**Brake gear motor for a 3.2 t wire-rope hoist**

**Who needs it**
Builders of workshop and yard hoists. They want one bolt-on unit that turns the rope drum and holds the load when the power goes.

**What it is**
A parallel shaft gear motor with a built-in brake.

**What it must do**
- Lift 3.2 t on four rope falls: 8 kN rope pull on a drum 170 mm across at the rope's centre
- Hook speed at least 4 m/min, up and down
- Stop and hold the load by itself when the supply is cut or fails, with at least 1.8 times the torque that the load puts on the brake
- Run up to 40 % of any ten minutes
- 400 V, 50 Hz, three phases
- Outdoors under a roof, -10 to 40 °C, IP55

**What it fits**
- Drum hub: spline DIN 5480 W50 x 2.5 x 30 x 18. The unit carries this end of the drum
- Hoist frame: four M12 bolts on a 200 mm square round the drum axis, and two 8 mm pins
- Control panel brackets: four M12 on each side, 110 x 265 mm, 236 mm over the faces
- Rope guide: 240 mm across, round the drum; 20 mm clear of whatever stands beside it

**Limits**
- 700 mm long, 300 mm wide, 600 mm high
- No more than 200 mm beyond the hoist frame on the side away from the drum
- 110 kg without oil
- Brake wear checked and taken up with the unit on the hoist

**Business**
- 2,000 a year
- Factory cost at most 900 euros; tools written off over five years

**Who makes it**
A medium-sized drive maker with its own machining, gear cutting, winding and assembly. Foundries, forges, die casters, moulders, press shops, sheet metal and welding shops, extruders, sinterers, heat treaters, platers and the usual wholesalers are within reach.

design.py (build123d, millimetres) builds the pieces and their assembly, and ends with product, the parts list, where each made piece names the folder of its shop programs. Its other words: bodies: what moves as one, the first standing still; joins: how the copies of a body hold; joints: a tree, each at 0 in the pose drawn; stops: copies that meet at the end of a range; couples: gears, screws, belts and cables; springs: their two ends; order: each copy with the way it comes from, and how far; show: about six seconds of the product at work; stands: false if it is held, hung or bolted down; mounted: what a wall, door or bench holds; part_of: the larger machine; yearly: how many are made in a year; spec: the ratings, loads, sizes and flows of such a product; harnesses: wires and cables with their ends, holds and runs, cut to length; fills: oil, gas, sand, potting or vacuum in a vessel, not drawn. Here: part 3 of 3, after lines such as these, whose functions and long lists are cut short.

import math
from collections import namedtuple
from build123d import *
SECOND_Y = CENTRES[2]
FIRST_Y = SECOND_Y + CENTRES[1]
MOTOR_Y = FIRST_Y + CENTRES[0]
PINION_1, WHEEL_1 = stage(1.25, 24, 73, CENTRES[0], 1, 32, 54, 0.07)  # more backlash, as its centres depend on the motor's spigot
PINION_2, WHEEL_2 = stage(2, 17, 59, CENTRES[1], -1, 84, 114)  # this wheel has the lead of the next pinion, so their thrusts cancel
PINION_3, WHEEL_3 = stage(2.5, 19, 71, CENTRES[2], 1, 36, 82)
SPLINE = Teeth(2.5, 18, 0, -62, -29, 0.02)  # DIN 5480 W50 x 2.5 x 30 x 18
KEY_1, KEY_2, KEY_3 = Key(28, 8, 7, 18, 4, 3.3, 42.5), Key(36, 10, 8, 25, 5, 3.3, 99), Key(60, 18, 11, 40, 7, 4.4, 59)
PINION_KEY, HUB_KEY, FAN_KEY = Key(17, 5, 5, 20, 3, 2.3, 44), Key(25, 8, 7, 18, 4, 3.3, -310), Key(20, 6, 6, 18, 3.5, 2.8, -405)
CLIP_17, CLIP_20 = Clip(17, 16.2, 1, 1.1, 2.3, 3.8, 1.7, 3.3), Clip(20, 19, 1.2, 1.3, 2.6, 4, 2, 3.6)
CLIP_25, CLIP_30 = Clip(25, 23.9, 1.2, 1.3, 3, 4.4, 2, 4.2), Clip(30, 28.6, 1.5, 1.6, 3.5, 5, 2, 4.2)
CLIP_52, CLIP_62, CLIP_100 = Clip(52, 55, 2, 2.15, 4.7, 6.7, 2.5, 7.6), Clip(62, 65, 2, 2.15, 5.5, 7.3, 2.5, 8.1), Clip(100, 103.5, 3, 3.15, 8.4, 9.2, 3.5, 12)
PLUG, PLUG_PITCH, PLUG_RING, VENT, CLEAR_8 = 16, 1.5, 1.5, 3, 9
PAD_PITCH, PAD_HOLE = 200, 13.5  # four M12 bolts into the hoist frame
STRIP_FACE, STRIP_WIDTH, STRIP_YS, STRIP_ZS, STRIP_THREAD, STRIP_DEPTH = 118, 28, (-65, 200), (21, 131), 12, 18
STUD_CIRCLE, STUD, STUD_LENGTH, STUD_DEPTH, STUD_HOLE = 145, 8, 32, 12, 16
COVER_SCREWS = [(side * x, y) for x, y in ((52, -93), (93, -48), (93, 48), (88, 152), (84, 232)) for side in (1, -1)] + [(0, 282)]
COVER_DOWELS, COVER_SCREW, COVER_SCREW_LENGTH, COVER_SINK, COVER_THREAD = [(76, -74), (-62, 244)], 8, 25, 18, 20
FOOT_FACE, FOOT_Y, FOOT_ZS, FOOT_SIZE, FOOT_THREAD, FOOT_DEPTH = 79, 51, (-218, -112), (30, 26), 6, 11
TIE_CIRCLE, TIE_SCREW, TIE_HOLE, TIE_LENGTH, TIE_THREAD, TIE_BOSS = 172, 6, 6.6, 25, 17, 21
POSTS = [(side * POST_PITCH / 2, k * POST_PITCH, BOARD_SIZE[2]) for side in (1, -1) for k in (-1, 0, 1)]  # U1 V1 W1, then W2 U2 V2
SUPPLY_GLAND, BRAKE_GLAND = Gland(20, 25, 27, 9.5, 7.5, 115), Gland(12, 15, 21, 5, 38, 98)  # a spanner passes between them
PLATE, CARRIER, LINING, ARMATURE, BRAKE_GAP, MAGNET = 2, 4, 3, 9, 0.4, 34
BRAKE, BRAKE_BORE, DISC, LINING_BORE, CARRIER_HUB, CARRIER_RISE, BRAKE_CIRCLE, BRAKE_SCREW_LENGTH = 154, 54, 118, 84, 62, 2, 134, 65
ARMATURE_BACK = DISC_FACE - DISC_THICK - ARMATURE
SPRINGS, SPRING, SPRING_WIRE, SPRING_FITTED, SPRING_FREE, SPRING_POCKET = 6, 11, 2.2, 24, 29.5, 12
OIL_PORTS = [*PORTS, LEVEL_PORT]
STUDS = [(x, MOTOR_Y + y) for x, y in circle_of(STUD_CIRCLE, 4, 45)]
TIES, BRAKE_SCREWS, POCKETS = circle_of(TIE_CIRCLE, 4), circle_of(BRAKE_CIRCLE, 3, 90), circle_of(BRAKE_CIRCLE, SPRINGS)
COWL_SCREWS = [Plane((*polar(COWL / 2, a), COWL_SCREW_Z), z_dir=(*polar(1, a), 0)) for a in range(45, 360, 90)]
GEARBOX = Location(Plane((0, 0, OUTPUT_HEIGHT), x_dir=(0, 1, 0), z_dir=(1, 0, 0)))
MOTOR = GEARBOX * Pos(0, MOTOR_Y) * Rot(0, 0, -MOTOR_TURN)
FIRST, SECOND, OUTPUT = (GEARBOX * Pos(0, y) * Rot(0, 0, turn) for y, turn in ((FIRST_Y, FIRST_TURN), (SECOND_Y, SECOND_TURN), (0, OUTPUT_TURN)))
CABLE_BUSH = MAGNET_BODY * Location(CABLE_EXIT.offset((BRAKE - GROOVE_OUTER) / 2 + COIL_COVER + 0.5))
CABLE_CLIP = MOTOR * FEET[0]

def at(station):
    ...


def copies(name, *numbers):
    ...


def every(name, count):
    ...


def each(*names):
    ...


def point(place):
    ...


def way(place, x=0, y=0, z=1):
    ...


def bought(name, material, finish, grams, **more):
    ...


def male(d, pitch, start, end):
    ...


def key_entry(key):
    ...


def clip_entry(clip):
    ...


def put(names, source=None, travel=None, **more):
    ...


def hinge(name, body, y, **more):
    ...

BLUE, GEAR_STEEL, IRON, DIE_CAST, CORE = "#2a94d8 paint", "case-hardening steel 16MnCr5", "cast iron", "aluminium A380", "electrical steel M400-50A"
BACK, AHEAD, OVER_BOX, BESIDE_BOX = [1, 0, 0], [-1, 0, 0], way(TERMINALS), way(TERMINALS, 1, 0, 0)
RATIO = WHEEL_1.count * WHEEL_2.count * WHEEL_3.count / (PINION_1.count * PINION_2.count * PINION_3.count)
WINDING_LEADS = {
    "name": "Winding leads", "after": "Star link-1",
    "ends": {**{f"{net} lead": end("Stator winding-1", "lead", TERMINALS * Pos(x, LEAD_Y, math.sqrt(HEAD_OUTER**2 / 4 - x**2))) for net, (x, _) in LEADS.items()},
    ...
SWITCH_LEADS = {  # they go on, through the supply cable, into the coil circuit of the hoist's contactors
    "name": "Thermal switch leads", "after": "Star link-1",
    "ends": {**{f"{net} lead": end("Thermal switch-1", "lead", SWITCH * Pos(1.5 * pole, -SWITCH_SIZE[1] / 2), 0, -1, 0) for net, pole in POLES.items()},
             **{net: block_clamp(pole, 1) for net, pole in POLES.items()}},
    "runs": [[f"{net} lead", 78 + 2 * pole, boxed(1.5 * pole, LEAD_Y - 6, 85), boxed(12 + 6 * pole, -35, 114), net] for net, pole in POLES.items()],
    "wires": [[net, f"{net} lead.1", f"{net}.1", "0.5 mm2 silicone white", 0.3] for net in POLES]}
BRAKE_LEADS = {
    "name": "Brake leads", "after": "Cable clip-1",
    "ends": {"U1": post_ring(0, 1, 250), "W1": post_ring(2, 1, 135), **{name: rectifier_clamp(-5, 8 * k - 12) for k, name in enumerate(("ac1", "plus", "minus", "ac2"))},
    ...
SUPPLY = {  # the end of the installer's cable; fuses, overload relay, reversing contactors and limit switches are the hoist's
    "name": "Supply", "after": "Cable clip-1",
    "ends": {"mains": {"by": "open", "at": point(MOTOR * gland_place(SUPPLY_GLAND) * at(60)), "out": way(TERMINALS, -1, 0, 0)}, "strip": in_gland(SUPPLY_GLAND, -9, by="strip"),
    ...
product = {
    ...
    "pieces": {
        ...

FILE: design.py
        "Plug": bought("screw plug DIN908 M16x1.5, steel, hexagon socket 8", "mild steel S235", "zinc steel", 22, threads=male(PLUG, PLUG_PITCH, -2.25, -12)),
        "Breather": bought("breather plug M16x1.5, steel, hexagon socket 8, with sintered filter and splash baffle", "mild steel S235", "zinc steel", 21, threads=male(PLUG, PLUG_PITCH, -2.25, -12)),
        "Plug ring": bought("flat sealing ring DIN 7603 16 x 20 x 1.5, copper, for M16", "copper", "copper", 1.4),
        "Cover dowel": bought("hardened dowel pin 8 m6 x 28, steel, ISO 8734", "bearing steel 100Cr6", "ground steel", 11),
        "Pad pin": bought("hardened dowel pin 8 m6 x 28, steel, ISO 8734", "bearing steel 100Cr6", BLUE, 11),
        "First key": key_entry(KEY_1), "Second key": key_entry(KEY_2), "Output key": key_entry(KEY_3),
        "Pinion key": key_entry(PINION_KEY), "Hub key": key_entry(HUB_KEY), "Fan key": key_entry(FAN_KEY),
        "Pinion circlip": clip_entry(CLIP_17), "Fan circlip": clip_entry(CLIP_20), "Hub circlip": clip_entry(CLIP_25),
        "Bearing circlip": clip_entry(CLIP_30), "Bore circlip": clip_entry(CLIP_62), "Small circlip": clip_entry(CLIP_52), "Large circlip": clip_entry(CLIP_100),
        # Studs, and screws without a spring washer, go in with thread-locking compound, which isn't listed as a join
        "Cover screw": {"bought": f"ISO10642 M{COVER_SCREW}x{COVER_SCREW_LENGTH}"},
        "Stud": {"bought": f"ROD M{STUD}x{STUD_LENGTH}", "finish": "zinc steel"},  # a DIN 939 stud
        "Stud washer": {"bought": f"ISO7089 M{STUD}", "finish": "zinc steel"},
        "Stud nut": {"bought": f"ISO4032 M{STUD}", "finish": "zinc steel"},
        "Shield screw": {"bought": f"ISO7380 M{TIE_SCREW}x{TIE_LENGTH}", "finish": "zinc steel"},
        "Brake screw": {"bought": f"ISO4762 M{TIE_SCREW}x{BRAKE_SCREW_LENGTH}"},
        "Lid screw": {"bought": "ISO7045 M4x10", "finish": BLUE},
        "Clip screw": {"bought": f"ISO4762 M{FOOT_THREAD}x10"},
        "Cowl screw": {"bought": "ISO7045 M4x8", "finish": "zinc steel"},
        "Rectifier screw": {"bought": "ISO7045 M4x8"},
        "Board screw": {"bought": "ISO7045 M4x12"},
        "Earth screw": {"bought": "ISO7045 M4x8"},
        "Terminal nut": {"bought": "ISO4032 M4"},
        "Terminal washer": {"bought": "DIN137 M4"},  # these and the earth washer press on ring terminals, which belong to the harnesses and are no pieces
        "Earth washer": {"bought": "DIN137 M4"},
        "Terminal board": bought("motor terminal board, 6 posts M4, 56 x 36, 500 V 16 A", "bakelite", "cream plastic", 55,
                                 threads=[{"male": True, "d": 4, "pitch": 0.7, "from": [x, y, z], "to": [x, y, z + 10]} for x, y, z in POSTS]),
        "Star link": bought("terminal link for three M4 posts, pitch 18", "brass C260", "brass", 3),
        "Rectifier": bought("half-wave brake rectifier 400 V AC to 180 V DC, 1 A, with varistor and a motor-current relay, 1 to 10 A, that breaks the DC side", "PA6", "black plastic", 35),
        "Thermal switch": bought("bimetal thermal switch for windings, opens at 150 C, 250 V 2.5 A, insulated, with leads", "PBT-GF30", "white plastic", 2),
        "Terminal block": bought("terminal block, 2 poles, 2.5 mm2, 400 V", "PA6", "grey plastic", 8),
        "Cable bush": bought("rubber cable bush for a hole of 10, cable 5", "rubber", "black rubber", 1.3),
        "Supply gland": bought("nylon cable gland M20x1.5 for a tapped wall, cable 7 to 13 mm, IP68", "PA6", "grey plastic", 11, threads=male(SUPPLY_GLAND.thread, 1.5, -1, -8)),
        "Brake gland": bought("nylon cable gland M12x1.5 for a tapped wall, cable 3.5 to 7 mm, IP68", "PA6", "grey plastic", 4, threads=male(BRAKE_GLAND.thread, 1.5, -1, -8)),
        "Cable clip": bought("P-clip 5 mm, band 12 wide, rubber-lined steel", "steel DC01", "zinc steel", 5),
    },
    "bodies": {
        "frame": ["Housing-1"],
        # The brake disc turns with the rotor but floats along its hub, and so comes free of both faces when the armature lifts
        "rotor": each("Rotor shaft", "Rotor stack", "Rotor cage", "Motor pinion", "Brake hub", "Brake disc", "Fan", "Pinion key", "Hub key", "Fan key", "Pinion circlip",
                      "Bearing circlip", "Hub circlip", "Fan circlip") + every("Bearing inner ring", 2) + every("Brake lining", 2),
        "first": each("First pinion shaft", "First wheel", "First key", "First spacer") + copies("Small cone", 1, 2),
        "second": each("Second pinion shaft", "Second wheel", "Second key", "Second spacer") + copies("Small cone", 3, 4),
        "output": each("Output shaft", "Output wheel", "Output key", "Output spacer") + every("Large cone", 2),
        "armature": ["Armature-1"],
    },
    "joins": [
        *[[copy, "Housing-1", "press"] for copy in every("Cover dowel", 2) + every("Pad pin", 2) + copies("Small cup", 1, 3) + each("Large cup", "Bore cap", "Output seal")],
        *[[copy, "Cover-1", "press"] for copy in every("Small cap", 2) + each("Large cap")],
        *[[copy, "Cover-1", "snap"] for copy in every("Small circlip", 2) + each("Large circlip")],  # sprung into their grooves
        *[[copy, "First pinion shaft-1", "press"] for copy in copies("Small cone", 1, 2) + each("First wheel")],
        *[[copy, "Second pinion shaft-1", "press"] for copy in copies("Small cone", 3, 4) + each("Second wheel")],
        *[[copy, "Output shaft-1", "press"] for copy in every("Large cone", 2) + each("Output wheel")],
        *[[copy, "Rotor shaft-1", "press"] for copy in every("Bearing inner ring", 2) + each("Rotor stack", "Motor pinion", "Fan")],
        ["Motor seal-1", "Flange shield-1", "press"], ["Motor seal-2", "Brake shield-1", "press"], *[[copy, "Magnet body-1", "press"] for copy in each("Brake seal", "Cable bush", "Brake band")],
        ["Stator stack-1", "Motor frame-1", "press"],  # the stack is shrunk into the heated frame
        ["Stator winding-1", "Stator stack-1", "glue"], ["Thermal switch-1", "Stator winding-1", "glue"],  # wedged, laced and varnished
        ["Rotor cage-1", "Rotor stack-1", "overmould"], ["Coil potting-1", "Brake coil-1", "overmould"], ["Coil potting-1", "Magnet body-1", "glue"],
        *[[copy, "Brake disc-1", "glue"] for copy in every("Brake lining", 2)],
    ],
    "joints": [
        {"name": "brake", "type": "slide", "on": "frame", "moves": "armature", "at": point(MOTOR * at(ARMATURE_BACK)), "axis": AHEAD, "range": [0, BRAKE_GAP]},
        hinge("motor", "rotor", MOTOR_Y, after={"brake": BRAKE_GAP}, holds_by=["Brake lining-2", "Armature-1"]),
        hinge("first", "first", FIRST_Y), hinge("second", "second", SECOND_Y), hinge("output", "output", 0),
    ],
    "stops": [{"joint": "brake", "at": 0, "between": ["Armature-1", "Brake lining-2"]}, {"joint": "brake", "at": BRAKE_GAP, "between": ["Armature-1", "Magnet body-1"]}],
    "couples": [
        {"follows": "first", "drive": "motor", "ratio": -PINION_1.count / WHEEL_1.count, "between": ["First wheel-1", "Motor pinion-1"]},
        {"follows": "second", "drive": "first", "ratio": -PINION_2.count / WHEEL_2.count, "between": ["Second wheel-1", "First pinion shaft-1"]},
        {"follows": "output", "drive": "second", "ratio": -PINION_3.count / WHEEL_3.count, "between": ["Output wheel-1", "Second pinion shaft-1"]},
    ],
    "springs": [{"copy": f"Brake spring-{n}", "from": ["frame", point(MOTOR * Pos(x, y, ARMATURE_BACK - SPRING_FITTED))], "to": ["armature", point(MOTOR * Pos(x, y, ARMATURE_BACK))]}
                for n, (x, y) in enumerate(POCKETS, 1)],
    "order": [
        {"group": "first", "steps": [
            put(each("First pinion shaft")), put(each("First key"), way(FIRST, 1, 0, 0), 20), put(each("First wheel"), AHEAD, 60), put(each("First spacer"), AHEAD, 40),
            put(copies("Small cone", 1), AHEAD, 40), put(copies("Small cone", 2), BACK, 40)]},
        {"group": "second", "steps": [
            put(each("Second pinion shaft")), put(each("Second key"), way(SECOND, 1, 0, 0), 20), put(each("Second wheel"), BACK, 80), put(each("Second spacer"), BACK, 50),
            put(copies("Small cone", 3), AHEAD, 40), put(copies("Small cone", 4), BACK, 40)]},
        {"group": "output", "steps": [
            put(each("Output shaft")), put(each("Output key"), way(OUTPUT, 1, 0, 0), 30), put(each("Output wheel"), BACK, 130), put(each("Output spacer"), BACK, 80),
            put(copies("Large cone", 1), AHEAD, 110), put(copies("Large cone", 2), BACK, 40)]},
        {"group": "gears", "steps": [put(["@second"]), put(["@output"], [0, 0, -1], 60), put(["@first"], [0, 0, 1], 60)]},  # meshed in a fixture, and lowered in as one
        {"group": "stator", "steps": [put(each("Stator stack")), put(each("Stator winding"), in_place="wound"), put(each("Thermal switch"), OVER_BOX, 20)]},
        {"group": "rotor", "steps": [
            put(each("Rotor stack")), put(each("Rotor cage"), BACK, 130),  # the cage is not slid in but cast in place
            put(each("Rotor shaft"), BACK, 300), put(["Bearing inner ring-2", "Bearing outer ring-2"], AHEAD, 160)]},
        {"group": "flange", "steps": [
            put(each("Flange shield")), put(["Bearing inner ring-1", "Bearing outer ring-1"], AHEAD, 70), put(each("Bore circlip"), AHEAD, 60)]},
        {"group": "disc", "steps": [put(each("Brake disc")), put(copies("Brake lining", 1), BACK, 20), put(copies("Brake lining", 2), AHEAD, 20)]},
        {"group": "magnet", "steps": [
            put(each("Magnet body")), put(each("Brake coil"), BACK, 40), put(each("Cable bush"), way(CABLE_BUSH), 30), put(each("Coil potting"), in_place="poured"),
            put(each("Brake seal"), AHEAD, 20), put(every("Brake spring", SPRINGS), BACK, 40), put(each("Armature"), BACK, 30), put(every("Guide tube", 3), BACK, 40)]},
        {"group": "motor", "steps": [
            put(each("Motor frame")), put(["@stator"], AHEAD, 200), put(["@rotor"], AHEAD, 350), put(["@flange"], BACK, 150),
            *[put(copies("Shield screw", n), path=[[TIE_LENGTH + 1, 0, 0], way(MOTOR, x, y, 0)]) for n, (x, y) in enumerate(TIES, 1)],
            put(each("Bearing circlip"), BACK, 90), put(each("Motor seal"), BACK, 80), put(each("Flange O-ring"), BACK, 80),
            put(each("Pinion key"), way(MOTOR, 1, 0, 0), 20), put(each("Motor pinion"), BACK, 40), put(each("Pinion circlip"), BACK, 20),
            put(each("Wave washer"), AHEAD, 140), put(each("Brake shield"), AHEAD, 180), put(copies("Shield screw", 5, 6, 7, 8), AHEAD, 40), put(copies("Motor seal", 2), AHEAD, 140),
            put(each("Friction plate"), AHEAD, 130), put(each("Hub key"), way(MOTOR, 1, 0, 0), 20), put(each("Brake hub"), AHEAD, 130), put(each("Hub circlip"), AHEAD, 110),
            put(["@disc"], AHEAD, 130), put(["@magnet"], AHEAD, 130), put(every("Brake screw", 3), AHEAD, 80), put(each("Brake band"), AHEAD, 140),
            put(each("Fan key"), way(MOTOR, 1, 0, 0), 20), put(each("Fan"), AHEAD, 50), put(each("Fan circlip"), AHEAD, 30),
            put(each("Terminal board", "Terminal block", "Rectifier"), OVER_BOX, 70), put(every("Board screw", 3) + every("Rectifier screw", 2) + each("Star link"), OVER_BOX, 70),
            put(each("Supply gland", "Brake gland"), BESIDE_BOX, 20), put(each("Cable clip"), way(CABLE_CLIP), 30), put(each("Clip screw"), way(CABLE_CLIP), 30),
            put(every("Terminal washer", 6) + each("Earth washer"), OVER_BOX, 70), put(every("Terminal nut", 6) + each("Earth screw"), OVER_BOX, 70),
            put(each("Cowl"), AHEAD, 200), *[put(copies("Cowl screw", n), way(MOTOR * Location(place)), 15) for n, place in enumerate(COWL_SCREWS, 1)],
            put(each("Lid gasket"), OVER_BOX, 20), put(each("Terminal lid"), OVER_BOX, 20), put(every("Lid screw", 4), OVER_BOX, 30)]},
        put(each("Housing")), put(copies("Small cup", 1, 3) + each("Large cup") + every("Cover dowel", 2), BACK, 150), put(["@gears"], BACK, 220),
        put(each("Cover gasket"), BACK, 20), put(each("Cover"), BACK, 40), put(every("Cover screw", len(COVER_SCREWS)), BACK, 40),
        put(copies("Small cup", 2, 4) + copies("Large cup", 2), BACK, 40), put(every("Small shim", 2) + each("Large shim"), BACK, 30),
        put(every("Small circlip", 2) + each("Large circlip"), BACK, 30), put(every("Small cap", 2) + each("Large cap"), BACK, 30),
        put(each("Output seal", "Bore cap"), AHEAD, 80), put(every("Stud", 4) + every("Pad pin", 2), AHEAD, 40),
        put(["@motor"], AHEAD, 80),  # the gears run free, and turn as the helical pinion slides into mesh
        *[put(copies(name, n), path=[[-13, 0, 0], way(GEARBOX, x, y - MOTOR_Y, 0)]) for name in ("Stud washer", "Stud nut") for n, (x, y) in enumerate(STUDS, 1)],
        *[put([copy], way(GEARBOX * Location(port)), 30) for port, *pair in zip(OIL_PORTS, every("Plug ring", 5), each("Breather") + every("Plug", 4)) for copy in pair],
    ],
    "harnesses": [WINDING_LEADS, SWITCH_LEADS, BRAKE_LEADS, SUPPLY],
    "show": [{"move": {"brake": BRAKE_GAP}, "seconds": 0.5}, {"move": {"motor": round(360 * RATIO)}, "seconds": 5, "steady": True}, {"move": {"brake": 0}, "seconds": 0.5}],
    # The watts are those at the motor's shaft, in a hoist's intermittent duty; the mass is without oil
    # For IP55 the shields' spigots go in with a non-setting sealant, which isn't listed as a join
    "spec": {"volts": 400, "watts": 3000, "ip": 55, "size": [615, 258, 520], "grams": 91000,
             "work": [{"drive": "motor", "by": "motor", "out": "output", "travel": 360 / RATIO, "newtons": 750000, "rated": 20500}],
             "loads": [{"joint": "output", "newton_metres": 750}, {"on": "Output shaft-1", "newtons": 8000, "way": [0, 0, -1], "at": point(OUTPUT * at((SPLINE.start + SPLINE.end) / 2))}],
             "mates": [["Output shaft-1", "DIN 5480 W50 x 2.5 x 18"], ["Housing-1", f"holes {PAD_PITCH}"], ["Housing-1", f"M{STRIP_THREAD}"]]},
    "fills": [{"in": "Housing-1", "of": "mineral oil", "litres": 4.2}],  # up to the level plug in the cover
    "stands": False,
    "mounted": ["Housing-1"],
    "part_of": "rope hoist",
}
